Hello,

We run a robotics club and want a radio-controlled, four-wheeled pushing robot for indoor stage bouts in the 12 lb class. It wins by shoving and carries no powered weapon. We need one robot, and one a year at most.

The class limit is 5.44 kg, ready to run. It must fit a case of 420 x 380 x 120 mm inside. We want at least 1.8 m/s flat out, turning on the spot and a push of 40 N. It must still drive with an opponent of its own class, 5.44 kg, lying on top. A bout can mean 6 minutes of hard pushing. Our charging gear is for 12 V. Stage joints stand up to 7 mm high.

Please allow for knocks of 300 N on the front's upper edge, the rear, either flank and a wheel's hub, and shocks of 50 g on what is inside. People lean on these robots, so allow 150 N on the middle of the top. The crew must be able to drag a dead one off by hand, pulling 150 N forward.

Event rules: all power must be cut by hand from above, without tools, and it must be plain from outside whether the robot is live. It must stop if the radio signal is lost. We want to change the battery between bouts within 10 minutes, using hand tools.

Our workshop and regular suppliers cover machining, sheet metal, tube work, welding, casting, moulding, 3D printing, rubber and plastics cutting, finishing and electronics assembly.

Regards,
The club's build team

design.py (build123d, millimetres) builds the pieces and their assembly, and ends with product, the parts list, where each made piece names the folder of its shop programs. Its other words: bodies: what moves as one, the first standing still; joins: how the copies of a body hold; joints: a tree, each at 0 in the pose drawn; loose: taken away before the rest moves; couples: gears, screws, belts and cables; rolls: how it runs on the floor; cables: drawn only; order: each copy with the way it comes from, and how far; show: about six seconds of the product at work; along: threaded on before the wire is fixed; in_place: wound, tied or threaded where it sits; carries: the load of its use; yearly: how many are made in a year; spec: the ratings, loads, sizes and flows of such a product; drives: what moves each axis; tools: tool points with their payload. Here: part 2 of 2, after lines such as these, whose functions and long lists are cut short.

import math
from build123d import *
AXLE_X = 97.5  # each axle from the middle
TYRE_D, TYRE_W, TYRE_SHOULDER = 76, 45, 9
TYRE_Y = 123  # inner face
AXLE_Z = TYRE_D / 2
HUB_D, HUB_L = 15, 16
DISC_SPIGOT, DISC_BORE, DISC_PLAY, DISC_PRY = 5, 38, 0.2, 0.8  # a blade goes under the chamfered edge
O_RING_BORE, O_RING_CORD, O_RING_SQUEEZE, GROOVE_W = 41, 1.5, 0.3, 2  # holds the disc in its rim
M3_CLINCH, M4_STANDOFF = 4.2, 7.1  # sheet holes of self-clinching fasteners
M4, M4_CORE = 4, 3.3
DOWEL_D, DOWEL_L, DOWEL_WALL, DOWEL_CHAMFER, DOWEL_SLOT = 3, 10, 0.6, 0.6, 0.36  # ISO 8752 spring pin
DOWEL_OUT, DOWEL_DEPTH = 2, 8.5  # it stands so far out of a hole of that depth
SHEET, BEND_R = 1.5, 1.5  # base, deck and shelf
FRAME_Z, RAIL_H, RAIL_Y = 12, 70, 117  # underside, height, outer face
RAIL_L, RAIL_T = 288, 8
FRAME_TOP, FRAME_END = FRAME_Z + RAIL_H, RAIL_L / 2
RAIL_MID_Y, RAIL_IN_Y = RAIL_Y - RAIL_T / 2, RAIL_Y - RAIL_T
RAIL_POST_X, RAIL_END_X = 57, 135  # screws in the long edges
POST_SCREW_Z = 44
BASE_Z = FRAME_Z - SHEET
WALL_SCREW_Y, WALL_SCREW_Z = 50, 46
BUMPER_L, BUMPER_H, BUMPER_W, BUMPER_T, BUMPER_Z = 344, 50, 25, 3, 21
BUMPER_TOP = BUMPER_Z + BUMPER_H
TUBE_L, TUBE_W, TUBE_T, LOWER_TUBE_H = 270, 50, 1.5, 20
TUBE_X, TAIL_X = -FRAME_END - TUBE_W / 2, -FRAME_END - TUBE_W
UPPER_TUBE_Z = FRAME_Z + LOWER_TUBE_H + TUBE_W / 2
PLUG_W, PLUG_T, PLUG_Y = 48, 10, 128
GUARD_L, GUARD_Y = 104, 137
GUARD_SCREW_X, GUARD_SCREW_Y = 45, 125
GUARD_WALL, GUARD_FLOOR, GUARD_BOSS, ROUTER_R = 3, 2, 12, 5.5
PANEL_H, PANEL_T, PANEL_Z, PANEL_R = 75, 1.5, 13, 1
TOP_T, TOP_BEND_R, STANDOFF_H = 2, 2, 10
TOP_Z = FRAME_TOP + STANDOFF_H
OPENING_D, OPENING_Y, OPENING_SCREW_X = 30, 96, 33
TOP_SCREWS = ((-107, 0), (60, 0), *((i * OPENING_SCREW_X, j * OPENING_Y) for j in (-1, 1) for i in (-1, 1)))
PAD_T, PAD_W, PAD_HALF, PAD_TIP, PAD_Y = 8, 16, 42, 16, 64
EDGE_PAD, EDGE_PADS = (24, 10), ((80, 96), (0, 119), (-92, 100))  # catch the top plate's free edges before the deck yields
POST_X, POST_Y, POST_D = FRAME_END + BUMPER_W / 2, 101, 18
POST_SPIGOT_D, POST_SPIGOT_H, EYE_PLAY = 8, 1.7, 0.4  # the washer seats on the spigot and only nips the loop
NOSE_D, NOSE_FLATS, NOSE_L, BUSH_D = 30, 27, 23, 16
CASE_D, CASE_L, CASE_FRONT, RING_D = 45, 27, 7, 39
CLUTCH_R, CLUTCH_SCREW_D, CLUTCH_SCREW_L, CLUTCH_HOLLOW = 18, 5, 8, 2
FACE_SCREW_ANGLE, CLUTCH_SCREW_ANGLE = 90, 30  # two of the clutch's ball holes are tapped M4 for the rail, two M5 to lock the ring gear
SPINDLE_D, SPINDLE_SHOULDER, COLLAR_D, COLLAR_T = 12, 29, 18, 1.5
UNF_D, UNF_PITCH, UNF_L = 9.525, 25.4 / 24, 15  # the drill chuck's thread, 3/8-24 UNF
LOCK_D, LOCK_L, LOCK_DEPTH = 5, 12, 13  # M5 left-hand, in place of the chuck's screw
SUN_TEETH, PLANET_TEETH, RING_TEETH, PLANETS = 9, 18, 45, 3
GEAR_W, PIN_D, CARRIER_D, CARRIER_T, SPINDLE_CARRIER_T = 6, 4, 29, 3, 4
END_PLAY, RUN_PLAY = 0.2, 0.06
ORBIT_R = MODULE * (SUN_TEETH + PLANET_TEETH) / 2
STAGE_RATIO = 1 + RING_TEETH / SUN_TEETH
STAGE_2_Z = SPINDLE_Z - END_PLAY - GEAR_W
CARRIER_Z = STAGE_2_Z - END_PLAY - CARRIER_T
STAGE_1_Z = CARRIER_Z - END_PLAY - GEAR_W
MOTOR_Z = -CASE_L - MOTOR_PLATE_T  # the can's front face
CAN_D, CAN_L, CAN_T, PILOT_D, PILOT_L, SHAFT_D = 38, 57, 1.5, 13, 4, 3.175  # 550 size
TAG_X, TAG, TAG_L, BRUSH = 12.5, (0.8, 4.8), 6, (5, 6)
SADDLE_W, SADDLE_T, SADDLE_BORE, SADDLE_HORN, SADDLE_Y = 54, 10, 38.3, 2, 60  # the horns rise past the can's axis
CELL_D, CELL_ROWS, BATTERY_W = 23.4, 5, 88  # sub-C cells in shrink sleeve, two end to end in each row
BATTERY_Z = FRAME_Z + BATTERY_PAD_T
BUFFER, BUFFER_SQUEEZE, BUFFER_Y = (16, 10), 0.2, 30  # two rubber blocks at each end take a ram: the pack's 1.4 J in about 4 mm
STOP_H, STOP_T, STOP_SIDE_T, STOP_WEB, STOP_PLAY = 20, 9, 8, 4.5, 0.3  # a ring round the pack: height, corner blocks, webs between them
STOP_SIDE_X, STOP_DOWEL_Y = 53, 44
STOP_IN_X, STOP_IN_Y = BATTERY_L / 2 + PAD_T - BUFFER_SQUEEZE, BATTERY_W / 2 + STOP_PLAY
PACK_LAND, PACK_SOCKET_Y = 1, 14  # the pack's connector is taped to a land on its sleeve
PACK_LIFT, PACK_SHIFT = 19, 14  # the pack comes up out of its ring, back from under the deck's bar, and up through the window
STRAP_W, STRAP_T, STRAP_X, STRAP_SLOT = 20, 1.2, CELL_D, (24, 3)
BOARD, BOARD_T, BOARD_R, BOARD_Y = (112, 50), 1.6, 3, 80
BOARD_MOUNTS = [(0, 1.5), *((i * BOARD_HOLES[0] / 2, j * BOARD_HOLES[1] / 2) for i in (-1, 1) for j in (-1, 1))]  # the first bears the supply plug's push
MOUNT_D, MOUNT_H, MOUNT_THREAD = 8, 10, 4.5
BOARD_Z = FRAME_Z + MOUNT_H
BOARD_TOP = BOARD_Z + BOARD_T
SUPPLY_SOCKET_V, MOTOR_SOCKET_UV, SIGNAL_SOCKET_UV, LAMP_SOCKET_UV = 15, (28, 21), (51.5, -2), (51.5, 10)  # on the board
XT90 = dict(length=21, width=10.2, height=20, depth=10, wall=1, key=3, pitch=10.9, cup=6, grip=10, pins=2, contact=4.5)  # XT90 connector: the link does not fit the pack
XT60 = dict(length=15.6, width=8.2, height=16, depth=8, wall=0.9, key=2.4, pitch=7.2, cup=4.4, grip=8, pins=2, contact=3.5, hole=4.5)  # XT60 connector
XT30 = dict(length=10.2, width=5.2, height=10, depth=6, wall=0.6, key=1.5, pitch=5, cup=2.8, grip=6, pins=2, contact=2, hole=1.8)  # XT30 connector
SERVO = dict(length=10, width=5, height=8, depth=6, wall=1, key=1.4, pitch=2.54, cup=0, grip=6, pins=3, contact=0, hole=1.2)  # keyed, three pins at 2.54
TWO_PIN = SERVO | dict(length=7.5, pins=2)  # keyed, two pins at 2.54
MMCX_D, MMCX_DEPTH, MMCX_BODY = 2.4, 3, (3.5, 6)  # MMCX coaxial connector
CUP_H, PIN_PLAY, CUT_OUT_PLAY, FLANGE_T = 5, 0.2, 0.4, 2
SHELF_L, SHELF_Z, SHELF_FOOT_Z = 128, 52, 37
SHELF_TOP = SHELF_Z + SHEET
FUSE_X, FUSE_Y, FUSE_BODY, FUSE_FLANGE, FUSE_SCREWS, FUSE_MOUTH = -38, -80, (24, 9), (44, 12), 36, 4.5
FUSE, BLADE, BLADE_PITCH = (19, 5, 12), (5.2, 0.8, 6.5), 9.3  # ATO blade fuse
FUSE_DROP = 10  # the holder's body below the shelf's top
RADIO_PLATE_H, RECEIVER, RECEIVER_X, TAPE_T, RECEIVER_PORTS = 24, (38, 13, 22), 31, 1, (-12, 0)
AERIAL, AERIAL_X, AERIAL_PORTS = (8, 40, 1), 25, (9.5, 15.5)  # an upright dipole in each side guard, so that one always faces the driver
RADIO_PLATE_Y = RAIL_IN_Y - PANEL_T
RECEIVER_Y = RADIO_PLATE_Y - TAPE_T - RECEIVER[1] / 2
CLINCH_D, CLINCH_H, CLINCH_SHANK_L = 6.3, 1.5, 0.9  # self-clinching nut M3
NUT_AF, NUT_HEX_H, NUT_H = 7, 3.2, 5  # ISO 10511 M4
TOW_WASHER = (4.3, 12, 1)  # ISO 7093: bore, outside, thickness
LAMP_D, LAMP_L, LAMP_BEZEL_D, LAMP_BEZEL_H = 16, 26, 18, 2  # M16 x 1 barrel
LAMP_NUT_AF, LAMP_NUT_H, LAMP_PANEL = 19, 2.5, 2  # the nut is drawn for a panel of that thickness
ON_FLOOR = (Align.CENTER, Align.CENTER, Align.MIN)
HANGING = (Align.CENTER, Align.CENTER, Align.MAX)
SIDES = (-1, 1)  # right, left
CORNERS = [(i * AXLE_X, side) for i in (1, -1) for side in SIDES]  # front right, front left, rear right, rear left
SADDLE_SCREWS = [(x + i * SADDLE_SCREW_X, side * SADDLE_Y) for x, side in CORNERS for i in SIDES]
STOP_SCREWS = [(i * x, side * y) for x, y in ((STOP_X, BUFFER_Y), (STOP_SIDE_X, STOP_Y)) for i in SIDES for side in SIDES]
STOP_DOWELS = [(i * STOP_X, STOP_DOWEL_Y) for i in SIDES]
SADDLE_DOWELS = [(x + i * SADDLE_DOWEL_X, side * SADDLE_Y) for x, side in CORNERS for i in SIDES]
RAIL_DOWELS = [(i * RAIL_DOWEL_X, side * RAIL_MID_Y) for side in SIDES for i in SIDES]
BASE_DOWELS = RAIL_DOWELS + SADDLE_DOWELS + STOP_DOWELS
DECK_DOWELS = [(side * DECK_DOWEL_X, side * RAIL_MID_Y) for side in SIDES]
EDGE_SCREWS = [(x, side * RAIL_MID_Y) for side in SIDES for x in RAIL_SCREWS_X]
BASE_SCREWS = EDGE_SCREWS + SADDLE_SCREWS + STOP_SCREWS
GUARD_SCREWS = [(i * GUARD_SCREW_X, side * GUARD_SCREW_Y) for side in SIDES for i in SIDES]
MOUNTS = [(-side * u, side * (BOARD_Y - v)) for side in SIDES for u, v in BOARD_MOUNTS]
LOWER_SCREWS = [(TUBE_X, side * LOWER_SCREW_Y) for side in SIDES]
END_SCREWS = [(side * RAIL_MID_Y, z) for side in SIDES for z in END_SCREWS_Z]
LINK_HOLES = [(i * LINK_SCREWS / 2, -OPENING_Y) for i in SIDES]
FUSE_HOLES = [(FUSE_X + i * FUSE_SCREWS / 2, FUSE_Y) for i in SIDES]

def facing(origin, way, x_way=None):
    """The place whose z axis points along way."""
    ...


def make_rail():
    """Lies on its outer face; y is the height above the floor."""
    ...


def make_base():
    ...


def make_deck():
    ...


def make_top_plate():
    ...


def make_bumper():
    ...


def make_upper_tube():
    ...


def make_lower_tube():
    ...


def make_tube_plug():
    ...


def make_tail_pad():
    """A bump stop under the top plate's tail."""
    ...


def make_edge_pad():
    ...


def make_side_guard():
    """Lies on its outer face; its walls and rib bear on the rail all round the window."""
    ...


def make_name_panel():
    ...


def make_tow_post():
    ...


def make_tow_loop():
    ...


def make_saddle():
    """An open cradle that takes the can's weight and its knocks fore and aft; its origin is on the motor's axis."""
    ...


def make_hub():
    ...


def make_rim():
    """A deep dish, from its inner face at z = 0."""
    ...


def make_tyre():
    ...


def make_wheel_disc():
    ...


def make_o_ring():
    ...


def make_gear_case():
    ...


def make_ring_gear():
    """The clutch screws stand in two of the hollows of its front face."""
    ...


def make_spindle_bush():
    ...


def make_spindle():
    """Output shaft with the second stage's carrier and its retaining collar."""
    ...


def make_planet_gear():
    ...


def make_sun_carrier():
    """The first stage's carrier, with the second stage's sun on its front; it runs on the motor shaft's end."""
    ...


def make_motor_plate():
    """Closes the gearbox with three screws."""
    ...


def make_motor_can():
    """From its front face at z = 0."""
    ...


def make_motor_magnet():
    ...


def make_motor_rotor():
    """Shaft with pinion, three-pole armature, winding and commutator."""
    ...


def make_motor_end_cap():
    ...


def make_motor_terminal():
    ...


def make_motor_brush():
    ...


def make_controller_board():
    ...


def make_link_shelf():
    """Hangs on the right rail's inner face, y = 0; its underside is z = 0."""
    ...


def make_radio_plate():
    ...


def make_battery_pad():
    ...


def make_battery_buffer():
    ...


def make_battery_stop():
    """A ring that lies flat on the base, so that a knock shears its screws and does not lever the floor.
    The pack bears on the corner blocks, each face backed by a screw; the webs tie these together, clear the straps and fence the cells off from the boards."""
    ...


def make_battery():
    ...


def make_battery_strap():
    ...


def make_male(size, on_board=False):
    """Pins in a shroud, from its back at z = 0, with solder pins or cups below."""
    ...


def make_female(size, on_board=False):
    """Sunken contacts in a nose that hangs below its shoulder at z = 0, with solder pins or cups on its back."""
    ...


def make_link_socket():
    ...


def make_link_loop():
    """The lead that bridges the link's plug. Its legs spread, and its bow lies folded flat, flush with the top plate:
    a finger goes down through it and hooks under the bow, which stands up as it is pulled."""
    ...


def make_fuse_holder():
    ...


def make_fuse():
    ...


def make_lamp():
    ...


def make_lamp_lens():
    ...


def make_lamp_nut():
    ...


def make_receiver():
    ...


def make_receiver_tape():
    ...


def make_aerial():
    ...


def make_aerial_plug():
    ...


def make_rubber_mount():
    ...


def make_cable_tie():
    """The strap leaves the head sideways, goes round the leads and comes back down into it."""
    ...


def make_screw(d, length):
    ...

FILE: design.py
def make_set_screw(d, length):
    with BuildPart() as screw:
        Cylinder(d / 2, length, align=HANGING)
        chamfer(screw.edges().group_by(Axis.Z)[0], d / 8)
        with BuildSketch():
            RegularPolygon(d / 4, 6, major_radius=False)
        extrude(amount=-d / 2, mode=Mode.SUBTRACT)
    return screw.part


def make_lock_nut():
    with BuildPart() as nut:
        with BuildSketch():
            RegularPolygon(NUT_AF / 2, 6, major_radius=False)
        extrude(amount=NUT_HEX_H)
        Cylinder(NUT_AF / 2 - END_PLAY, NUT_H, align=ON_FLOOR)
        Hole(M4 / 2)
    return nut.part


def make_clinch_nut():
    with BuildPart() as nut:
        Cylinder(CLINCH_D / 2, CLINCH_H, align=ON_FLOOR)
        Cylinder(M3_CLINCH / 2, CLINCH_SHANK_L, align=HANGING)
        Hole(3 / 2)
    return nut.part


def make_dowel():
    with BuildPart() as pin:
        Cylinder(DOWEL_D / 2, DOWEL_L, align=HANGING)
        chamfer(pin.edges().filter_by(GeomType.CIRCLE), DOWEL_CHAMFER, DOWEL_WALL / 2)
        Hole(DOWEL_D / 2 - DOWEL_WALL)
        Box(DOWEL_SLOT, DOWEL_D, DOWEL_L, align=(Align.CENTER, Align.MAX, Align.MAX), mode=Mode.SUBTRACT)
    return pin.part


def make_sleeve(bore, outside, height):
    """A washer or a standoff."""
    with BuildPart() as sleeve:
        Cylinder(outside / 2, height, align=ON_FLOOR)
        Hole(bore / 2)
    return sleeve.part


# Places

UP, DOWN = (0, 0, 1), (0, 0, -1)
DRIVES = [facing((x, side * RAIL_IN_Y, AXLE_Z), (0, side, 0), (-side, 0, 0)) for x, side in CORNERS]
MOTORS = [drive * Pos(0, 0, MOTOR_Z) for drive in DRIVES]
MOTOR_HALVES = [motor * Rot(0, 0, turn) for motor in MOTORS for turn in (0, 180)]
WHEELS = [drive * Pos(0, 0, TYRE_Y - RAIL_IN_Y) for drive in DRIVES]
HUBS = [drive * Pos(0, 0, SPINDLE_SHOULDER) for drive in DRIVES]
PLANET_PLACES = [drive * Rot(0, 0, 360 * k / PLANETS) * Pos(ORBIT_R, 0, z) for drive in DRIVES for z in (STAGE_1_Z, STAGE_2_Z) for k in range(PLANETS)]
BOARDS = [Location((0, side * BOARD_Y, BOARD_Z), (0, 0, 90 + 90 * side)) for side in SIDES]
OVER = Rot(180, 0, 0)  # turns a connector's half over, with its key on the same side
SUPPLY_SOCKETS = [board * Location((0, SUPPLY_SOCKET_V, BOARD_T), (0, 0, -90)) for board in BOARDS]
MOTOR_SOCKETS = [BOARDS[side > 0] * Pos(math.copysign(MOTOR_SOCKET_UV[0], -side * x), MOTOR_SOCKET_UV[1], BOARD_T + XT30["grip"]) * OVER for x, side in CORNERS]
SIGNAL_SOCKETS = [board * Location((*SIGNAL_SOCKET_UV, BOARD_T), (0, 0, 90)) for board in BOARDS]
LAMP_SOCKETS = [board * Location((*LAMP_SOCKET_UV, BOARD_T), (0, 0, 90)) for board in BOARDS]
BATTERY_SOCKET = facing((0, PACK_SOCKET_Y, BATTERY_Z + CELL_D + PACK_LAND + XT90["width"] / 2), (0, 1, 0), (-1, 0, 0))
RECEIVER_PLACE = Location((RECEIVER_X, RECEIVER_Y, POST_SCREW_Z + RECEIVER[2] / 2))
LINK_SOCKET = Location((0, -OPENING_Y, SHELF_Z)) * OVER
FUSE_PLACE = Location((FUSE_X, FUSE_Y, SHELF_TOP))
LAMP_PLACE = Location((0, OPENING_Y, FRAME_TOP + SHEET))
AERIALS = [facing((AERIAL_X, side * (GUARD_Y - GUARD_FLOOR), FRAME_Z + RAIL_H / 2), (0, -side, 0), (1, 0, 0)) for side in SIDES]
AERIAL_PLUGS = [RECEIVER_PLACE * Pos(x, 0, 0) for x in reversed(AERIAL_PORTS)]
BATTERY_PLUG = BATTERY_SOCKET * Pos(0, 0, -XT90["height"])
LINK_PLUG = LINK_SOCKET * Pos(0, 0, -XT60["height"])
POWER_PLUGS = [socket * Pos(0, 0, XT60["height"]) for socket in SUPPLY_SOCKETS]
MOTOR_PLUGS = [socket * Pos(0, 0, -XT30["height"]) for socket in MOTOR_SOCKETS]
LAMP_PLUG = LAMP_SOCKETS[1] * Pos(0, 0, TWO_PIN["height"])
SIGNAL_PLUGS = [socket * Pos(0, 0, SERVO["height"]) for socket in SIGNAL_SOCKETS] + [RECEIVER_PLACE * Pos(x, 0, 0) for x in RECEIVER_PORTS]

# Leads
MAIN_LEAD, MOTOR_LEAD, SIGNAL_LEAD, LAMP_LEAD, AERIAL_LEAD = 3.6, 2.4, 1.4, 1.6, 1.2  # diameters
LEAD_BEND = 3.5  # bend radius, in diameters
TIE_X, TIE_Y, TIE_Z, TIE_RUN, SLACK = 68, BOARD_Y - MOTOR_SOCKET_UV[1], 66, 9, 7
ARCH_Z, SIGNAL_Z, LAMP_LEAD_Z, AERIAL_LEAD_Z = 68, 73, 44, 77  # levels of the leads
CROSS_X, CROSS_Y, CROSS_Z, CROSS_PITCH = 66, 15, FRAME_Z + STOP_H + MAIN_LEAD, 4.5  # the pair to the left controller passes in front of the pack
FEED_X, RADIO_CROSS_X, WINDOW_Z = 38, 57, 68  # the link's lead rounds the shelf; the aerials' leads pass the rails' windows
TIES = [Location((math.copysign(TIE_X, x), side * TIE_Y, TIE_Z), (0, 0, 90)) for x, side in CORNERS]


def spot(place, x=0, y=0, z=0):
    return (place * Pos(x, y, z)).position


def lead(d, colour, corners):
    """A cable on the frame through corners, each rounded to the lead's bend radius."""
    corners = [Vector(corner) for corner in corners]
    ways = [(b - a).normalized() for a, b in zip(corners, corners[1:])]
    points = [(corners[0], ways[0])]
    for corner, before, after in zip(corners[1:], ways, ways[1:]):
        reach = LEAD_BEND * d * math.tan(math.radians(before.get_angle(after)) / 2)
        points += [(corner - before * reach, before), (corner + after * reach, after)][:2 if reach > END_PLAY else 1]
    points.append((corners[-1], ways[-1]))
    return {"d": d, "finish": f"{colour} plastic", "through": [["frame", [round(v, 2) for v in p], [round(v, 3) for v in w]] for p, w in points]}


def off_cup(middle, toward):
    """Where a lead leaves the side of a solder cup."""
    return middle + (Vector(toward) - middle).normalized() * (XT60["cup"] / 2)


def motor_leads():
    leads = []
    for (x, side), plug in zip(CORNERS, MOTOR_PLUGS):
        ahead = math.copysign(1, x)
        for inner in (1, -1):  # the lower lead goes to the nearer terminal
            pin = spot(plug, z=-CUP_H) + Vector(ahead * inner * XT30["pitch"] / 2, 0, 0)
            tag = Vector(x - ahead * inner * TAG_X, side * (RAIL_IN_Y + MOTOR_Z - CAN_L - TAG_L / 2), AXLE_Z + TAG[1] / 2)
            z = TIE_Z - inner * (MOTOR_LEAD + END_PLAY) / 2
            tied, turn = [(ahead * (TIE_X + run), pin.Y, z) for run in (0, TIE_RUN)]
            leads.append(lead(MOTOR_LEAD, "red" if ahead * inner > 0 else "black", [pin, (pin.X, pin.Y, z), tied, turn, (tag.X, tag.Y, z), tag]))
    return leads


def supply_leads():
    """No lead lies over the pack but its own plug's, and each plug has the slack to be drawn."""
    poles = {"red": 1, "black": -1}
    right, left = [{colour: spot(plug, i * XT60["pitch"] / 2, 0, XT60["grip"] + CUP_H / 2) for colour, i in poles.items()} for plug in POWER_PLUGS]
    link_in, link_out = [spot(LINK_SOCKET, i * XT60["pitch"] / 2, 0, XT60["grip"] + CUP_H / 2) for i in SIDES]
    fuse_in, fuse_out = [spot(FUSE_PLACE, i * BLADE_PITCH / 2, 0, -FUSE_DROP - BLADE[2] / 2) for i in SIDES]
    plus, minus = [spot(BATTERY_PLUG, i * XT90["pitch"] / 2, 0, -CUP_H) for i in poles.values()]
    plus_top, minus_top = [cup + Vector(0, 0, CUP_H / 2) for cup in right.values()]
    run = Vector(0, -2 * SLACK, 0)
    to_fuse, to_link = fuse_in + Vector(0, 5 * SLACK, SLACK), (fuse_out + link_in) / 2 + run / 4
    leads = [lead(MAIN_LEAD, "red", [plus, plus + run, to_fuse, fuse_in + Vector(0, BLADE[1] / 2, 0)]),
             lead(MAIN_LEAD, "red", [off_cup(fuse_out, to_link), to_link, off_cup(link_in, to_link)]),
             lead(MAIN_LEAD, "red", [link_out + Vector(XT60["cup"] / 2, 0, 0), (FEED_X, link_out.Y, link_out.Z), (FEED_X, plus_top.Y - SLACK, ARCH_Z),
                                     (plus_top.X, plus_top.Y, ARCH_Z), plus_top]),
             lead(MAIN_LEAD, "black", [minus, minus + run, (minus_top.X, minus_top.Y + 3 * SLACK, ARCH_Z), (minus_top.X, minus_top.Y, ARCH_Z), minus_top])]
    for colour, i in poles.items():
        x, cell = CROSS_X + i * CROSS_PITCH / 2, spot(BATTERY_SOCKET, i * XT90["pitch"] / 2, 0, XT90["grip"] + CUP_H)
        turns = [(x, cup[colour].Y + side * SLACK / 2, cup[colour].Z) for side, cup in zip(SIDES, (right, left))]
        leads.append(lead(MAIN_LEAD, colour, [off_cup(right[colour], turns[0]), turns[0], (x, -CROSS_Y, CROSS_Z), (x, CROSS_Y, CROSS_Z),
                                              turns[1], off_cup(left[colour], turns[1])]))
        leads.append(lead(MAIN_LEAD, colour, [cell, cell - run / 3, (cell.X, BATTERY_W / 2 - MAIN_LEAD / 2, BATTERY_Z + CELL_D - 1)]))  # the pack's own lead
    for colour, i in poles.items():  # the lamp's leads keep their 160 mm, so that the deck can be lifted
        pin = spot(LAMP_PLUG, -i * TWO_PIN["pitch"] / 2, 0, TWO_PIN["grip"])
        foot = spot(LAMP_PLACE, 0, -i * TWO_PIN["pitch"] / 2, -LAMP_L)
        x = pin.X - 2 * SLACK + i * TWO_PIN["pitch"] / 2
        leads.append(lead(LAMP_LEAD, colour, [foot, (foot.X, foot.Y, LAMP_LEAD_Z), (x, foot.Y, LAMP_LEAD_Z), (x, foot.Y, SIGNAL_Z - i),
                                              (pin.X, pin.Y, SIGNAL_Z - i), pin]))
    return leads


def radio_leads():
    right, left, left_port, right_port = [spot(plug, z=SERVO["grip"]) for plug in SIGNAL_PLUGS]
    right_feed, left_feed = [spot(aerial, z=AERIAL[2]) for aerial in AERIALS]
    right_plug, left_plug = [spot(plug, z=MMCX_BODY[1]) for plug in AERIAL_PLUGS]
    return [lead(SIGNAL_LEAD, "white", [right_port, (right_port.X, right_port.Y, SIGNAL_Z), (right.X, left.Y, SIGNAL_Z), (right.X, right.Y, SIGNAL_Z), right]),
            lead(SIGNAL_LEAD, "white", [left_port, (left_port.X, left_port.Y, SIGNAL_Z), (left_port.X, left.Y, SIGNAL_Z), (left.X, left.Y, SIGNAL_Z), left]),
            lead(AERIAL_LEAD, "grey", [right_feed, (right_feed.X, -GUARD_SCREW_Y, right_feed.Z), (right_feed.X, -RAIL_Y, WINDOW_Z), (right_feed.X, -RAIL_IN_Y + SLACK, WINDOW_Z),
                                       (RADIO_CROSS_X, -OPENING_Y + SLACK, AERIAL_LEAD_Z), (RADIO_CROSS_X, left.Y, AERIAL_LEAD_Z), (right_plug.X, right_plug.Y, AERIAL_LEAD_Z), right_plug]),
            lead(AERIAL_LEAD, "grey", [left_feed, (left_feed.X, GUARD_SCREW_Y, left_feed.Z), (left_feed.X, RAIL_Y, WINDOW_Z), (left_plug.X, left_plug.Y, WINDOW_Z), left_plug])]


if __name__ == "__main__":
    rail, side_guard, name_panel, saddle = make_rail(), make_side_guard(), make_name_panel(), make_saddle()
    tube_plug, tail_pad, edge_pad = make_tube_plug(), make_tail_pad(), make_edge_pad()
    board, strap, buffer = make_controller_board(), make_battery_strap(), make_battery_buffer()
    hub, rim, tyre, wheel_disc, o_ring = make_hub(), make_rim(), make_tyre(), make_wheel_disc(), make_o_ring()
    gear_case, ring_gear, bush, spindle = make_gear_case(), make_ring_gear(), make_spindle_bush(), make_spindle()
    planet, sun_carrier, motor_plate, can = make_planet_gear(), make_sun_carrier(), make_motor_plate(), make_motor_can()
    magnet, rotor, end_cap, terminal, brush = make_motor_magnet(), make_motor_rotor(), make_motor_end_cap(), make_motor_terminal(), make_motor_brush()
    supply_socket, signal_socket, lamp_socket = (make_male(size, on_board=True) for size in (XT60, SERVO, TWO_PIN))
    motor_socket, motor_plug, power_plug, signal_plug = make_female(XT30, on_board=True), make_male(XT30), make_female(XT60), make_female(SERVO)
    aerial, aerial_plug = make_aerial(), make_aerial_plug()
    m3x5, m3x6, hub_screw = make_screw(3, 5), make_screw(3, 6), make_screw(LOCK_D, LOCK_L)
    m4x8, m4x10, m4x12, m4x16 = (make_screw(M4, length) for length in (8, 10, 12, 16))
    clutch_screw, lock_nut, clinch_nut, dowel = make_set_screw(CLUTCH_SCREW_D, CLUTCH_SCREW_L), make_lock_nut(), make_clinch_nut(), make_dowel()
    standoff, mount, tie = make_sleeve(M4, M4_STANDOFF, STANDOFF_H), make_rubber_mount(), make_cable_tie()
    post_top = TOP_Z + TOP_T + POST_SPIGOT_H

    assembly = Compound(children=[
        Location((0, 0, BASE_Z)) * make_base(),  # Base-1
        *[facing((0, side * RAIL_Y, 0), (0, -side, 0), (side, 0, 0)) * rail for side in SIDES],  # Rail
        Location((0, 0, FRAME_TOP)) * make_deck(),  # Deck-1
        Location((0, 0, TOP_Z)) * make_top_plate(),  # Top plate-1
        Location((FRAME_END, 0, BUMPER_Z + BUMPER_H / 2)) * make_bumper(),  # Bumper-1
        Location((TUBE_X, 0, UPPER_TUBE_Z)) * make_upper_tube(),  # Upper tube-1
        Location((TUBE_X, 0, FRAME_Z + LOWER_TUBE_H / 2)) * make_lower_tube(),  # Lower tube-1
        *[facing((TUBE_X, side * PLUG_Y, UPPER_TUBE_Z), (0, -side, 0), (1, 0, 0)) * tube_plug for side in SIDES],  # Tube plug
        *[Location((TAIL_X, side * PAD_Y, FRAME_TOP + SHEET)) * tail_pad for side in SIDES],  # Tail pad
        *[Location((x, side * y, FRAME_TOP + SHEET)) * edge_pad for side in SIDES for x, y in EDGE_PADS],  # Edge pad
        *[facing((0, side * GUARD_Y, FRAME_Z + RAIL_H / 2), (0, -side, 0), (1, 0, 0)) * side_guard for side in SIDES],  # Side guard
        *[facing((0, side * GUARD_Y, PANEL_Z + PANEL_H / 2), (0, side, 0), (1, 0, 0)) * name_panel for side in SIDES],  # Name panel
        Location((POST_X, POST_Y, BUMPER_TOP)) * make_tow_post(),  # Tow post-1
        Location((POST_X, POST_Y, TOP_Z + TOP_T)) * make_tow_loop(),  # Tow loop-1
        *[drive * Pos(0, 0, SADDLE_Y - SADDLE_T / 2 - RAIL_IN_Y) * saddle for drive in DRIVES],  # Saddle
        *[place * hub for place in HUBS],  # Hub
        *[place * rim for place in WHEELS],  # Rim
        *[place * tyre for place in WHEELS],  # Tyre
        *[place * Pos(0, 0, TYRE_W) * wheel_disc for place in WHEELS[:2]],  # Wheel disc
        *[place * Pos(0, 0, TYRE_W - DISC_SPIGOT / 2) * o_ring for place in WHEELS[:2]],  # Disc ring
        *[place * Pos(0, 0, HUB_L) * hub_screw for place in HUBS],  # Hub screw
        *[place * gear_case for place in DRIVES],  # Gear case
        *[place * ring_gear for place in DRIVES],  # Ring gear
        *[place * bush for place in DRIVES],  # Spindle bush
        *[place * spindle for place in DRIVES],  # Spindle
        *[place * planet for place in PLANET_PLACES],  # Planet gear
        *[place * sun_carrier for place in DRIVES],  # Sun carrier
        *[place * motor_plate for place in DRIVES],  # Motor plate
        *[place * can for place in MOTORS],  # Motor can
        *[place * magnet for place in MOTOR_HALVES],  # Motor magnet
        *[place * rotor for place in MOTORS],  # Motor rotor
        *[place * end_cap for place in MOTORS],  # Motor end cap
        *[place * terminal for place in MOTOR_HALVES],  # Motor terminal
        *[place * brush for place in MOTOR_HALVES],  # Motor brush
        *[place * Rot(0, 0, CLUTCH_SCREW_ANGLE) * Pos(i * CLUTCH_R, 0, 0) * clutch_screw for place in DRIVES for i in SIDES],  # Clutch screw
        *[place * Rot(0, 0, FACE_SCREW_ANGLE) * Pos(i * CLUTCH_R, 0, RAIL_T) * m4x16 for place in DRIVES for i in SIDES],  # Face screw
        *[facing((x, y, FRAME_Z - DOWEL_OUT), DOWN) * dowel for x, y in BASE_DOWELS],  # Base dowel
        *[Location((x, y, FRAME_TOP + DOWEL_OUT)) * dowel for x, y in DECK_DOWELS],  # Deck dowel
        Location((0, 0, FRAME_Z)) * make_battery_pad(),  # Battery pad-1
        Location((0, 0, FRAME_Z)) * make_battery_stop(),  # Battery stop-1
        *[facing((i * STOP_IN_X, side * BUFFER_Y, BATTERY_Z + CELL_D / 2), (-i, 0, 0), (0, 1, 0)) * buffer for i in SIDES for side in SIDES],  # Battery buffer
        Location((0, 0, BATTERY_Z)) * make_battery(),  # Battery-1
        BATTERY_SOCKET * make_female(XT90),  # Battery socket-1
        BATTERY_PLUG * make_male(XT90),  # Battery plug-1
        *[Location((i * STRAP_X, 0, BASE_Z)) * strap for i in SIDES],  # Battery strap
        *[Location((x, y, FRAME_Z)) * mount for x, y in MOUNTS],  # Rubber mount
        *[place * board for place in BOARDS],  # Controller board
        *[place * supply_socket for place in SUPPLY_SOCKETS],  # Supply socket
        *[place * motor_socket for place in MOTOR_SOCKETS],  # Motor socket
        *[place * signal_socket for place in SIGNAL_SOCKETS],  # Signal socket
        *[place * lamp_socket for place in LAMP_SOCKETS],  # Lamp socket
        *[place * power_plug for place in POWER_PLUGS],  # Power plug
        *[place * motor_plug for place in MOTOR_PLUGS],  # Motor plug
        *[place * signal_plug for place in SIGNAL_PLUGS],  # Signal plug
        LAMP_PLUG * make_female(TWO_PIN),  # Lamp plug-1
        *[place * tie for place in TIES],  # Cable tie
        Location((0, -RAIL_IN_Y, SHELF_Z)) * make_link_shelf(),  # Link shelf-1
        LINK_SOCKET * make_link_socket(),  # Link socket-1
        LINK_PLUG * make_male(XT60),  # Link plug-1
        LINK_PLUG * OVER * Pos(0, 0, CUP_H) * make_link_loop(),  # Link loop-1
        FUSE_PLACE * make_fuse_holder(),  # Fuse holder-1
        FUSE_PLACE * Pos(0, 0, FUSE_MOUTH) * make_fuse(),  # Fuse-1
        LAMP_PLACE * make_lamp(),  # Lamp-1
        LAMP_PLACE * make_lamp_lens(),  # Lamp lens-1
        LAMP_PLACE * Pos(0, 0, LAMP_PANEL - SHEET) * make_lamp_nut(),  # Lamp nut-1
        facing((0, RAIL_IN_Y, POST_SCREW_Z), (0, -1, 0), (1, 0, 0)) * make_radio_plate(),  # Radio plate-1
        facing((RECEIVER_X, RADIO_PLATE_Y, POST_SCREW_Z), (0, -1, 0), (1, 0, 0)) * make_receiver_tape(),  # Receiver tape-1
        RECEIVER_PLACE * make_receiver(),  # Receiver-1
        *[place * aerial for place in AERIALS],  # Aerial
        *[place * aerial_plug for place in AERIAL_PLUGS],  # Aerial plug
        *[facing((x, y, BASE_Z), DOWN) * m4x12 for x, y in BASE_SCREWS],  # Base screw
        *[Location((x, y, FRAME_TOP + SHEET)) * m4x12 for x, y in EDGE_SCREWS],  # Deck screw
        *[facing((-FRAME_END - TUBE_T, y, z), (-1, 0, 0)) * m4x12 for y, z in END_SCREWS],  # Tube screw
        *[facing((FRAME_END + BUMPER_T, y, z), (1, 0, 0)) * m4x12 for y, z in END_SCREWS],  # Bumper screw
        *[facing((FRAME_END + BUMPER_T, side * WALL_SCREW_Y, WALL_SCREW_Z), (1, 0, 0)) * m4x12 for side in SIDES],  # Wall screw
        *[facing((FRAME_END - SHEET, side * WALL_SCREW_Y, WALL_SCREW_Z), (-1, 0, 0)) * lock_nut for side in SIDES],  # Wall nut
        *[facing((i * RAIL_POST_X, side * RAIL_Y, POST_SCREW_Z), (0, side, 0)) * m4x16 for side in SIDES for i in SIDES],  # Rail screw
        *[facing((i * RAIL_POST_X, side * (RAIL_IN_Y - SHEET), POST_SCREW_Z), (0, -side, 0)) * lock_nut for side in SIDES for i in SIDES],  # Rail nut
        *[facing((x, y, z), way) * m4x10 for z, way in ((BASE_Z, DOWN), (FRAME_TOP + SHEET, UP)) for x, y in GUARD_SCREWS],  # Guard screw
        *[Location((x, y, FRAME_TOP)) * standoff for x, y in TOP_SCREWS],  # Standoff
        *[Location((x, y, TOP_Z + TOP_T)) * m4x8 for x, y in TOP_SCREWS],  # Top screw
        *[facing((x, y, z), way) * m3x5 for z, way in ((BASE_Z, DOWN), (BOARD_TOP, UP)) for x, y in MOUNTS],  # Mount screw
        *[place * m3x6 for place in [facing((x, y, SHELF_Z - FLANGE_T), DOWN) for x, y in LINK_HOLES] + [Location((x, y, SHELF_TOP + FLANGE_T)) for x, y in FUSE_HOLES]],  # Shelf screw
        *[place * clinch_nut for place in [Location((x, y, SHELF_TOP)) for x, y in LINK_HOLES] + [facing((x, y, SHELF_Z), DOWN) for x, y in FUSE_HOLES]],  # Shelf nut
        *[facing((x, y, BASE_Z), DOWN) * m4x10 for x, y in LOWER_SCREWS],  # Lower screw
        *[Location((x, y, FRAME_Z + TUBE_T)) * lock_nut for x, y in LOWER_SCREWS],  # Lower nut
        Location((POST_X, POST_Y, post_top)) * make_sleeve(*TOW_WASHER),  # Tow washer-1
        Location((POST_X, POST_Y, post_top + TOW_WASHER[2])) * make_screw(4, 35),  # Tow screw-1
        facing((POST_X, POST_Y, BUMPER_TOP - BUMPER_T), DOWN) * lock_nut,  # Tow nut-1
    ])


# The product

CORNER_NAMES = ("front right", "front left", "rear right", "rear left")
GEARMOTOR = "cordless drill motor 550, 12 V, 19300 rpm, with planetary gearbox 36:1"
BATTERY = "NiMH battery pack 12 V 3 Ah, ten sub-C cells, with female XT90 socket"
LINK = "XT60 removable power link, male, with finger loop, isolating switch 60 A"
LAMP = "panel indicator lamp 16 mm, LED, 12 V DC, red"
SCREW_SIZES = {"M3x5": ["Mount"], "M3x6": ["Shelf"], "M4x8": ["Top"], "M4x10": ["Lower", "Guard"],
               "M4x12": ["Base", "Deck", "Tube", "Bumper", "Wall"], "M4x16": ["Rail", "Face"]}
SHEET_ALLOY, HARD_ALLOY, SECTION_ALLOY = "aluminium 5052-H32", "aluminium 6061-T6", "aluminium 6063-T6"


def copies(name, first, last=None):
    """name-1 to name-first, or name-first to name-last."""
    return [f"{name}-{n}" for n in (range(first, last + 1) if last else range(1, first + 1))]


def made(folder, material, finish, **more):
    return {"folder": folder, "material": material, "finish": finish, **more}


def bought(name, material, finish, grams, **more):
    return {"bought": name, "material": material, "finish": finish, "grams": grams, **more}


def thread(male, d, pitch, start, end, x=0, y=0):
    return {"male": male, "d": d, "pitch": pitch, "from": [x, y, start], "to": [x, y, end]}


def put(names, way, travel, **more):
    return {"put": names if isinstance(names, list) else [names], "from": list(way), "travel": travel, **more}


def planets_of(n, stage):
    first = (2 * (n - 1) + stage - 1) * PLANETS + 1
    return copies("Planet gear", first, first + PLANETS - 1)


def drive_train():
    """Bodies, joints and couples of the four drives: rotor, two planetary stages, wheel."""
    bodies, joints, couples = {}, [], []

    def turning(name, on, parts, at):
        bodies[name] = parts
        joints.append({"name": name, "type": "hinge", "on": on, "moves": name, "at": [round(v, 3) for v in at], "axis": [0, 1, 0]})

    for n, corner in enumerate(CORNER_NAMES, 1):
        wheel, carrier, rotor = f"{corner} wheel", f"{corner} carrier", f"{corner} rotor"
        parts = [f"{name}-{n}" for name in ("Spindle", "Hub", "Rim", "Tyre", "Hub screw")] + [f"Wheel disc-{n}", f"Disc ring-{n}"] * (n <= 2)
        turning(wheel, "frame", parts, spot(DRIVES[n - 1], z=NOSE_L / 2))
        turning(carrier, "frame", [f"Sun carrier-{n}"], spot(DRIVES[n - 1], z=CARRIER_Z))
        turning(rotor, "frame", [f"Motor rotor-{n}"], spot(MOTORS[n - 1]))
        couples.append({"follows": carrier, "drive": wheel, "ratio": STAGE_RATIO, "between": [f"Sun carrier-{n}", f"Spindle-{n}"], "unit": True})
        couples.append({"follows": rotor, "drive": carrier, "ratio": STAGE_RATIO, "between": [f"Motor rotor-{n}", f"Sun carrier-{n}"], "unit": True})
        for stage, on, pins in ((1, carrier, f"Sun carrier-{n}"), (2, wheel, f"Spindle-{n}")):
            for planet in planets_of(n, stage):
                number = int(planet.split("-")[1])
                turning(f"planet {number}", on, [planet], spot(PLANET_PLACES[number - 1], z=GEAR_W / 2))
                couples.append({"follows": f"planet {number}", "drive": on, "ratio": -RING_TEETH / PLANET_TEETH, "between": [planet, pins], "unit": True})
    return bodies, joints, couples


def gearmotor_steps(n, side):
    singles = ("Gear case", "Ring gear", "Spindle bush", "Spindle", "Sun carrier", "Motor plate", "Motor can", "Motor rotor", "Motor end cap")
    pairs = [copy for name in ("Motor magnet", "Motor terminal", "Motor brush") for copy in copies(name, 2 * n - 1, 2 * n)]
    return {"group": f"gearmotor {n}", "steps": [
        {"put": [f"{name}-{n}" for name in singles] + pairs + planets_of(n, 1) + planets_of(n, 2)},
        put(copies("Clutch screw", 2 * n - 1, 2 * n), (0, side, 0), 50)]}


def dowels_of(places):
    return [f"Base dowel-{BASE_DOWELS.index(place) + 1}" for place in places]


def base_screws_of(places):
    return [f"Base screw-{BASE_SCREWS.index(place) + 1}" for place in places]


def saddle_steps(n):
    """Like all that stands on the base, it drops in on its two pins and is screwed down before the next piece comes."""
    pair = slice(2 * n - 2, 2 * n)
    return [{"group": f"saddle {n}", "steps": [{"put": [f"Saddle-{n}"]}, put(dowels_of(SADDLE_DOWELS[pair]), DOWN, 15)]},
            put(f"@saddle {n}", UP, 70), put(base_screws_of(SADDLE_SCREWS[pair]), DOWN, 20)]


def stop_steps():
    return [{"group": "stop", "steps": [
        {"put": ["Battery stop-1"]},
        put(dowels_of(STOP_DOWELS), DOWN, 15),
        *[{"put": copies("Battery buffer", 2 * k - 1, 2 * k), "path": [[-5 * i, 0, 0], [0, 0, 20]]} for k, i in enumerate(SIDES, 1)]]},
        put("@stop", UP, 70), put(base_screws_of(STOP_SCREWS), DOWN, 20)]


def side_steps(k, side):
    """One rail with its two gearmotors, and the shelf or the radio between them."""
    inward, outward, drives = (0, -side, 0), (0, side, 0), (k, k + 2)
    if side < 0:
        between = [{"put": ["Link shelf-1"]}, put(copies("Shelf nut", 2), UP, 10), put(copies("Shelf nut", 3, 4), DOWN, 10),
                   put("Link socket-1", DOWN, 25), put(copies("Shelf screw", 2), DOWN, 20), put("Fuse holder-1", UP, 25), put(copies("Shelf screw", 3, 4), UP, 15)]
    else:
        between = [{"put": ["Radio plate-1"]}, put("Receiver tape-1", inward, 10), put("Receiver-1", inward, 20)]
    return [*[gearmotor_steps(n, side) for n in drives], {"group": f"bracket {k}", "steps": between},
            {"group": f"side {k}", "steps": [
                {"put": [f"Rail-{k}"]},
                put(dowels_of(RAIL_DOWELS[2 * k - 2:2 * k]), DOWN, 15),
                put(f"Deck dowel-{k}", UP, 15),
                put(f"@bracket {k}", inward, 20),
                put(copies("Rail screw", 2 * k - 1, 2 * k), outward, 25),
                put(copies("Rail nut", 2 * k - 1, 2 * k), inward, 15),
                *[step for n in drives for step in (put(f"@gearmotor {n}", inward, 60), put(copies("Face screw", 2 * n - 1, 2 * n), outward, 55))]]},
            put(f"@side {k}", UP, 90), put(base_screws_of(EDGE_SCREWS[4 * k - 4:4 * k]), DOWN, 20)]


def controller_steps(k):
    last = len(BOARD_MOUNTS) * (k + 2)
    return [{"group": f"controller {k}", "steps": [
        {"put": [f"Controller board-{k}"]},
        put([f"Supply socket-{k}", f"Motor socket-{k}", f"Motor socket-{k + 2}", f"Signal socket-{k}", f"Lamp socket-{k}"], UP, 10)]},
        put(f"@controller {k}", UP, 70), put(copies("Mount screw", last - len(BOARD_MOUNTS) + 1, last), UP, 60)]


def guard_steps(k, side):
    """The aerial's lead is fed through the rail's window as the guard goes on."""
    return [{"group": f"guard {k}", "steps": [{"put": [f"Side guard-{k}"]}, put(f"Name panel-{k}", (0, side, 0), 10), put(f"Aerial-{k}", (0, -side, 0), 25)]},
            put(f"@guard {k}", (0, side, 0), 40), put(copies("Guard screw", 2 * k - 1, 2 * k), DOWN, 15)]

def wheel_steps(n, side):
    outward = (0, side, 0)
    return [{"group": f"wheel {n}", "steps": [{"put": [f"Hub-{n}"]}, put(f"Rim-{n}", outward, 40), put(f"Tyre-{n}", (0, -side, 0), 55)]},
            put(f"@wheel {n}", outward, 60), put(f"Hub screw-{n}", outward, 35)]


def disc_steps(k, side):
    return [{"group": f"disc {k}", "steps": [{"put": [f"Wheel disc-{k}"]}, put(f"Disc ring-{k}", (0, -side, 0), 10)]}, put(f"@disc {k}", (0, side, 0), 15)]


DRIVE_BODIES, DRIVE_JOINTS, DRIVE_COUPLES = drive_train()

product = {
    "name": "Pushing robot",
    "yearly": 1,
    "pieces": {
        "Base": made("base", SHEET_ALLOY, "aluminium"),
        "Rail": made("rail", HARD_ALLOY, "aluminium"),
        "Deck": made("deck", HARD_ALLOY, "aluminium"),
        "Top plate": made("top_plate", SHEET_ALLOY, "#8c8474 anodised aluminium"),
        "Bumper": made("bumper", SECTION_ALLOY, "aluminium"),
        "Upper tube": made("upper_tube", SECTION_ALLOY, "aluminium"),
        "Lower tube": made("lower_tube", SECTION_ALLOY, "aluminium"),
        "Tube plug": made("tube_plug", "foam", "black foam"),
        "Tail pad": made("tail_pad", "rubber NR", "black rubber"),
        "Edge pad": made("edge_pad", "rubber NR", "black rubber"),
        "Side guard": made("side_guard", "ABS", "black plastic"),
        "Name panel": made("name_panel", "ABS", "white plastic"),
        "Tow post": made("tow_post", "acetal (POM)", "black plastic"),
        "Tow loop": made("tow_loop", "rubber NR", "black rubber"),  # rubber belting with fabric plies
        "Saddle": made("saddle", "HDPE", "white plastic"),
        "Hub": made("hub", HARD_ALLOY, "aluminium", threads=[thread(False, UNF_D, UNF_PITCH, 0, HUB_L)]),
        "Rim": made("rim", HARD_ALLOY, "aluminium"),
        "Wheel disc": made("wheel_disc", "acetal (POM)", "white plastic"),
        "Link shelf": made("link_shelf", SHEET_ALLOY, "aluminium"),
        "Radio plate": made("radio_plate", "ABS", "white plastic"),
        "Battery pad": made("battery_pad", "foam", "black foam"),
        "Battery stop": made("battery_stop", "ABS", "black plastic"),
        "Battery buffer": made("battery_buffer", "rubber NR", "black rubber"),
        "Controller board": made("controller_board", "FR4", "green plastic"),
        "Tyre": bought("foam rubber model car tyre 76 x 45, 45 Shore", "foam rubber", "black rubber", 40),
        "Gear case": bought(GEARMOTOR, "PA6-GF30", "black plastic", 43,
                            threads=[thread(False, d, pitch, 0, -CASE_FRONT, *[round(i * CLUTCH_R * f(math.radians(angle)), 2) for f in (math.cos, math.sin)])
                                     for d, pitch, angle in ((CLUTCH_SCREW_D, 0.8, CLUTCH_SCREW_ANGLE), (M4, 0.7, FACE_SCREW_ANGLE)) for i in SIDES]),
        "Ring gear": bought(GEARMOTOR, "sintered steel", "steel", 55),
        "Spindle bush": bought(GEARMOTOR, "sintered bronze", "bronze", 17),
        "Spindle": bought(GEARMOTOR, "hardened steel", "steel", 60,
                          threads=[thread(True, UNF_D, UNF_PITCH, SPINDLE_SHOULDER + UNF_L, SPINDLE_SHOULDER),
                                   thread(False, LOCK_D, 0.8, SPINDLE_SHOULDER + UNF_L, SPINDLE_SHOULDER + UNF_L - LOCK_DEPTH)]),
        "Planet gear": bought(GEARMOTOR, "sintered steel", "steel", 4.5),
        "Sun carrier": bought(GEARMOTOR, "sintered steel", "steel", 16),
        "Motor plate": bought(GEARMOTOR, "PA6-GF30", "black plastic", 10),
        "Motor can": bought(GEARMOTOR, "steel", "zinc steel", 78),
        "Motor magnet": bought(GEARMOTOR, "ferrite", "dark grey paint", 24),
        "Motor rotor": bought(GEARMOTOR, "steel and copper", "copper", 88),
        "Motor end cap": bought(GEARMOTOR, "PA6-GF30", "black plastic", 5),
        "Motor terminal": bought(GEARMOTOR, "brass", "brass", 0.5),
        "Motor brush": bought(GEARMOTOR, "carbon", "dark grey paint", 0.5),
        "Battery": bought(BATTERY, "nickel cells", "blue plastic", 597),
        "Battery socket": bought(BATTERY, "PA6 and brass", "yellow plastic", 7),
        "Battery plug": bought("XT90 cable connector, male, 90 A", "PA6 and brass", "yellow plastic", 7),
        "Battery strap": bought("hook-and-loop strap 20 x 300", "nylon webbing", "black fabric", 3, flexible=True),
        "Rubber mount": bought("rubber buffer mount 8 x 10 M3, two tapped holes", "rubber and steel", "black rubber", 1.2,
                               threads=[thread(False, 3, 0.5, 0, MOUNT_THREAD), thread(False, 3, 0.5, MOUNT_H, MOUNT_H - MOUNT_THREAD)]),
        "Supply socket": bought("XT60 board connector, male, 60 A", "PA6 and brass", "yellow plastic", 3),
        "Motor socket": bought("XT30 board connector, female, 30 A", "PA6 and brass", "yellow plastic", 1),
        "Signal socket": bought("keyed pin header, 3 poles at 2.54", "PA6 and brass", "white plastic", 0.4),
        "Lamp socket": bought("keyed pin header, 2 poles at 2.54", "PA6 and brass", "white plastic", 0.3),
        "Lamp plug": bought("keyed crimp connector, 2 poles at 2.54", "PA6 and brass", "white plastic", 0.3),
        "Power plug": bought("XT60 cable connector, female, 60 A", "PA6 and brass", "yellow plastic", 3.5),
        "Motor plug": bought("XT30 cable connector, male, 30 A", "PA6 and brass", "yellow plastic", 1),
        "Signal plug": bought("keyed servo lead connector, 3 poles at 2.54", "PA6 and brass", "black plastic", 0.4),
        "Link socket": bought("XT60 panel connector, female, 60 A", "PA6 and brass", "yellow plastic", 5),
        "Link plug": bought(LINK, "PA6 and brass", "red plastic", 3.5),
        "Link loop": bought(LINK, "copper in silicone", "red plastic", 4),
        "Fuse holder": bought("panel holder for ATO blade fuse, 40 A", "PA6 and brass", "black plastic", 7),
        "Fuse": bought("ATO blade fuse 40 A 32 V", "PA6 and zinc", "orange plastic", 1.5),
        "Lamp": bought(LAMP, "brass, nickel-plated", "nickel", 22, threads=[thread(True, LAMP_D, 1, 0, 2 - LAMP_L)]),
        "Lamp lens": bought(LAMP, "PC", "red plastic", 0.4),
        "Lamp nut": bought(LAMP, "brass, nickel-plated", "nickel", 2.4, threads=[thread(False, LAMP_D, 1, -LAMP_PANEL, -LAMP_PANEL - LAMP_NUT_H)]),
        "Receiver": bought("radio control receiver, 2.4 GHz, 2 channels, two aerial sockets, 5 V 0.1 W, with failsafe", "ABS", "black plastic", 12),
        "Receiver tape": bought("double-sided foam tape 1 mm", "foam", "white plastic", 0.1),
        "Aerial": bought("self-adhesive flat dipole aerial 2.4 GHz, 40 x 8, with coaxial lead", "copper on polyimide", "black plastic", 0.5),
        "Aerial plug": bought("MMCX coaxial cable plug", "brass", "brass", 0.5),
        "Cable tie": bought("nylon tie 2.5 wide, closed on two leads", "PA6", "white plastic", 0.1, flexible=True),
        # This thread and the one in the spindle's end are left-handed, and lock the hub's right-hand one; listed without a hand
        "Hub screw": bought("flanged button head screw M5 x 12, left-hand", "steel", "blackened steel", 3.5, threads=[thread(True, LOCK_D, 0.8, 0, -LOCK_L)]),
        "Tow washer": bought("large or penny washer ISO7093 M4, 12 x 1, zinc steel", "mild steel", "zinc steel", 0.8),
        **{name: bought("slotted spring pin ISO 8752 3 x 10, heavy duty, 6.32 kN", "spring steel", "oiled spring steel", 0.326, flexible=True) for name in ("Base dowel", "Deck dowel")},
        # Screws in tapped metal get medium thread locker, but not the top screws, which come out to change the pack; it is not listed as a join
        **{f"{name} screw": {"bought": f"ISO7380 {size}", "finish": "zinc steel"} for size, names in SCREW_SIZES.items() for name in names},
        **{name: {"bought": "ISO10511 M4"} for name in ("Wall nut", "Lower nut", "Rail nut", "Tow nut")},
        "Tow screw": {"bought": "ISO7380 M4x35"},
        "Disc ring": {"bought": f"ORING {O_RING_BORE}x{O_RING_CORD}"},
        "Clutch screw": {"bought": "ISO4026 M5x8"},
        "Shelf nut": {"bought": "CLINCH M3"},
        "Standoff": {"bought": "STANDOFF M4x10"},
    },
    "bodies": {"frame": ["Base-1"], "link": ["Link plug-1", "Link loop-1"], **DRIVE_BODIES},
    "joins": [
        *[[f"Rim-{n}", f"Hub-{n}", "press"] for n in range(1, 5)],
        *[[f"Tyre-{n}", f"Rim-{n}", "glue"] for n in range(1, 5)],
        *[[f"Disc ring-{n}", f"{seat}-{n}", "press"] for seat in ("Wheel disc", "Rim") for n in (1, 2)],
        *[[f"Name panel-{k}", f"Side guard-{k}", "glue"] for k in (1, 2)],
        *[[pad, "Deck-1", "glue"] for pad in copies("Tail pad", 2) + copies("Edge pad", 6)],
        *[[plug, "Upper tube-1", "press"] for plug in copies("Tube plug", 2)],
        # Standoffs and nuts are self-clinching: the sheet flows into an undercut that is not drawn
        *[[standoff, "Deck-1", "press"] for standoff in copies("Standoff", len(TOP_SCREWS))],
        *[[nut, "Link shelf-1", "press"] for nut in copies("Shelf nut", 4)],
        *[[dowel, f"Rail-{n // 2 + 1}", "press"] for n, dowel in enumerate(dowels_of(RAIL_DOWELS))],
        *[[dowel, f"Saddle-{n // 2 + 1}", "press"] for n, dowel in enumerate(dowels_of(SADDLE_DOWELS))],
        *[[dowel, "Battery stop-1", "press"] for dowel in dowels_of(STOP_DOWELS)],
        *[[f"Deck dowel-{k}", f"Rail-{k}", "press"] for k in (1, 2)],
        *[[buffer, "Battery stop-1", "glue"] for buffer in copies("Battery buffer", 4)],
        ["Battery pad-1", "Base-1", "glue"],
        *[[strap, held, "tie"] for strap in copies("Battery strap", 2) for held in ("Battery-1", "Base-1")],  # closed by hook and loop
        *[[f"{socket}-{k}", f"Controller board-{k}", "solder"] for socket in ("Supply socket", "Signal socket", "Lamp socket") for k in (1, 2)],
        *[[f"Motor socket-{n + 1}", f"Controller board-{n % 2 + 1}", "solder"] for n in range(4)],
        ["Lamp plug-1", "Lamp socket-2", "press"],
        ["Battery plug-1", "Battery socket-1", "press"],
        *[[plug, socket, "press"] for plug, socket in zip(copies("Power plug", 2), copies("Supply socket", 2))],
        *[[plug, "Receiver-1", "press"] for plug in copies("Aerial plug", 2)],
        *[[plug, socket, "press"] for plug, socket in zip(copies("Motor plug", 4), copies("Motor socket", 4))],
        *[[plug, socket, "press"] for plug, socket in zip(copies("Signal plug", 4), (*copies("Signal socket", 2), "Receiver-1", "Receiver-1"))],
        ["Fuse-1", "Fuse holder-1", "press"],
        ["Lamp lens-1", "Lamp-1", "glue"],  # sealed in as sold
        ["Receiver tape-1", "Radio plate-1", "glue"],
        ["Receiver-1", "Receiver tape-1", "glue"],
        *[[f"Aerial-{k}", f"Side guard-{k}", "glue"] for k in (1, 2)],
    ],
    "joints": [*DRIVE_JOINTS,
               {"name": "link", "type": "slide", "on": "frame", "moves": "link", "at": [0, -OPENING_Y, SHELF_TOP], "axis": [0, 0, 1], "range": [0, 45], "loose": True}],
    "couples": DRIVE_COUPLES,
    # 5.8 mN m an ampere over 1.4 A idle, 36:1 at 80 %: 0.8 N m at 6.2 A, 1.5 N m at the limit of 10.5 A; 535 rpm unloaded.
    # Each motor has a bridge, a shunt and a current limit of its own; a side's two motors follow one radio channel.
    "drives": [{"joint": f"{corner} wheel", "by": [f"Motor can-{n}", f"Motor rotor-{n}"], "rated": 0.8, "peak": 1.5, "speed": 3210, "brake": False}
               for n, corner in enumerate(CORNER_NAMES, 1)],
    "rolls": {"along": [1, 0, 0], "wheels": [[f"{corner} wheel", f"Tyre-{n}"] for n, corner in enumerate(CORNER_NAMES, 1)]},
    "tools": [{"on": "Top plate-1", "at": [0, 0, TOP_Z + TOP_T], "payload_kg": 5.44}],  # an opponent of its own class
    "carries": [{"on": ["Top plate-1"], "newtons": 54}],
    # 12 V rail: battery, 42 A peak -> XT90 -> 40 A fuse -> removable link, which cuts everything -> both controllers (4 mm2 leads, XT60).
    # Left controller -> 0.1 A resettable fuse -> lamp. The right controller's lamp socket stays empty.
    # Each controller (21 A) -> two bridges (10.5 A each) -> a 15 A fuse each -> that side's front and rear motor (1.5 mm2 leads, XT30).
    # 5 V rail: the right controller's regulator, 0.5 A -> receiver, by the right three-core signal lead; the left lead's red core is cut.
    # Receiver channels 1 and 2 (pulses of 3 to 5 V) -> right and left controller; without pulses a controller shorts its motors. Receiver -> both aerials.
    # Solder cups and tags are under shrink sleeve, two leads at one cup are a soldered Y, and a signal lead is drawn as one cord
    "cables": supply_leads() + motor_leads() + radio_leads(),
    "order": [
        {"put": ["Base-1"]},
        put("Lower tube-1", UP, 30),
        put(copies("Lower screw", 2), DOWN, 15),
        *[{"put": [f"Lower nut-{k}"], "path": [[0, 0, 10], [0, side * 35, 0]]} for k, side in enumerate(SIDES, 1)],
        *[step for n in range(1, 5) for step in saddle_steps(n)],
        *stop_steps(),
        put("Battery pad-1", UP, 70),
        put(copies("Rubber mount", len(MOUNTS)), UP, 70),
        put(copies("Mount screw", len(MOUNTS)), DOWN, 10),
        *controller_steps(1), *controller_steps(2),
        *side_steps(1, -1), *side_steps(2, 1),
        put("Upper tube-1", (-1, 0, 0), 60),
        put(copies("Tube screw", 4), (-1, 0, 0), 70),
        *[put(f"Tube plug-{k}", (0, side, 0), 30) for k, side in enumerate(SIDES, 1)],
        put("Bumper-1", (1, 0, 0), 20),
        put(copies("Bumper screw", 4) + copies("Wall screw", 2), (1, 0, 0), 45),
        {"put": copies("Wall nut", 2), "path": [[-10, 0, 0], [0, 0, 50]]},
        *guard_steps(1, -1), *guard_steps(2, 1),
        put(copies("Power plug", 2) + copies("Motor plug", 4) + copies("Signal plug", 4) + copies("Aerial plug", 2) + ["Fuse-1"], UP, 45),
        {"put": copies("Cable tie", 4), "in_place": "tied"},
        {"group": "deck", "steps": [
            {"put": ["Deck-1"]},
            put(copies("Standoff", len(TOP_SCREWS)), DOWN, 15),
            put(["Lamp-1", "Lamp lens-1"], UP, 35),
            put("Lamp nut-1", DOWN, 30),
            put(copies("Tail pad", 2) + copies("Edge pad", 6), UP, 10)]},
        put("@deck", UP, 45),
        put(copies("Deck screw", 8) + copies("Guard screw", 5, 8), UP, 25),
        put("Lamp plug-1", UP, 60),  # through the deck's window, as is the pack
        {"put": ["Battery-1", "Battery socket-1"], "path": [[0, 0, PACK_LIFT], [-PACK_SHIFT, 0, 0], [0, 0, 65]]},
        {"put": copies("Battery strap", 2), "in_place": "wound"},
        {"put": ["Battery plug-1"], "path": [[0, -XT90["depth"] - 1, 0], [0, 0, 15]]},
        *[step for n, (x, side) in enumerate(CORNERS, 1) for step in wheel_steps(n, side)],
        *[step for k, side in enumerate(SIDES, 1) for step in disc_steps(k, side)],
        put("Top plate-1", UP, 30),
        put(copies("Top screw", len(TOP_SCREWS)), UP, 15),
        put("Tow post-1", UP, 30),
        put("Tow loop-1", UP, 10),
        put("Tow washer-1", UP, 10),
        put("Tow screw-1", UP, 45),
        {"put": ["Tow nut-1"], "path": [[0, 0, -10], [30, 0, 0]]},
        put(["Link plug-1", "Link loop-1"], UP, 50),
    ],
    "show": [
        {"move": {"link": 25}, "seconds": 0.5},
        {"move": {"link": 0}, "seconds": 0.5},
        {"light": True, "seconds": 0.3},
        {"move": {"roll": -150}, "seconds": 1},
        {"move": {"roll": 300}, "seconds": 1},
        {"move": {"roll": 450}, "seconds": 1.5, "steady": True},
        {"move": {"roll": 0}, "seconds": 1.2},
    ],
    "spec": {"grams": 5440,
             "size": [377, BUMPER_L, None], "volts": 12, "watts": 210, "run_hours": 0.1,
             "loads": [{"on": "Bumper-1", "newtons": 300, "way": [-1, 0, 0], "at": [FRAME_END + BUMPER_W, 0, BUMPER_TOP]},
                       {"on": "Side guard-1", "newtons": 300, "way": [0, 1, 0], "at": [0, -GUARD_Y, FRAME_Z + RAIL_H / 2]},
                       {"on": "Rim-3", "newtons": 300, "way": [0, 1, 0], "at": [-AXLE_X, -TYRE_Y - TYRE_W, AXLE_Z]},
                       {"on": "Top plate-1", "newtons": 150, "way": [0, 0, -1], "at": [0, 0, TOP_Z + TOP_T]},
                       {"on": "Tow post-1", "newtons": 150, "way": [1, 0, 0], "at": [POST_X, POST_Y, TOP_Z + TOP_T]},
                       {"on": "Battery stop-1", "newtons": 300, "way": [1, 0, 0], "at": [STOP_IN_X, BUFFER_Y, BATTERY_Z + CELL_D / 2]},  # the pack at 50 g
                       {"on": "Battery stop-1", "newtons": 300, "way": [0, 1, 0], "at": [STOP_SIDE_X, STOP_IN_Y, BATTERY_Z + CELL_D / 2]},
                       {"on": "Link shelf-1", "newtons": 100, "way": [0, 0, -1], "at": [0, -OPENING_Y, SHELF_TOP]},
                       *[{"joint": f"{corner} wheel", "newton_metres": 1.5} for corner in CORNER_NAMES]]},
}
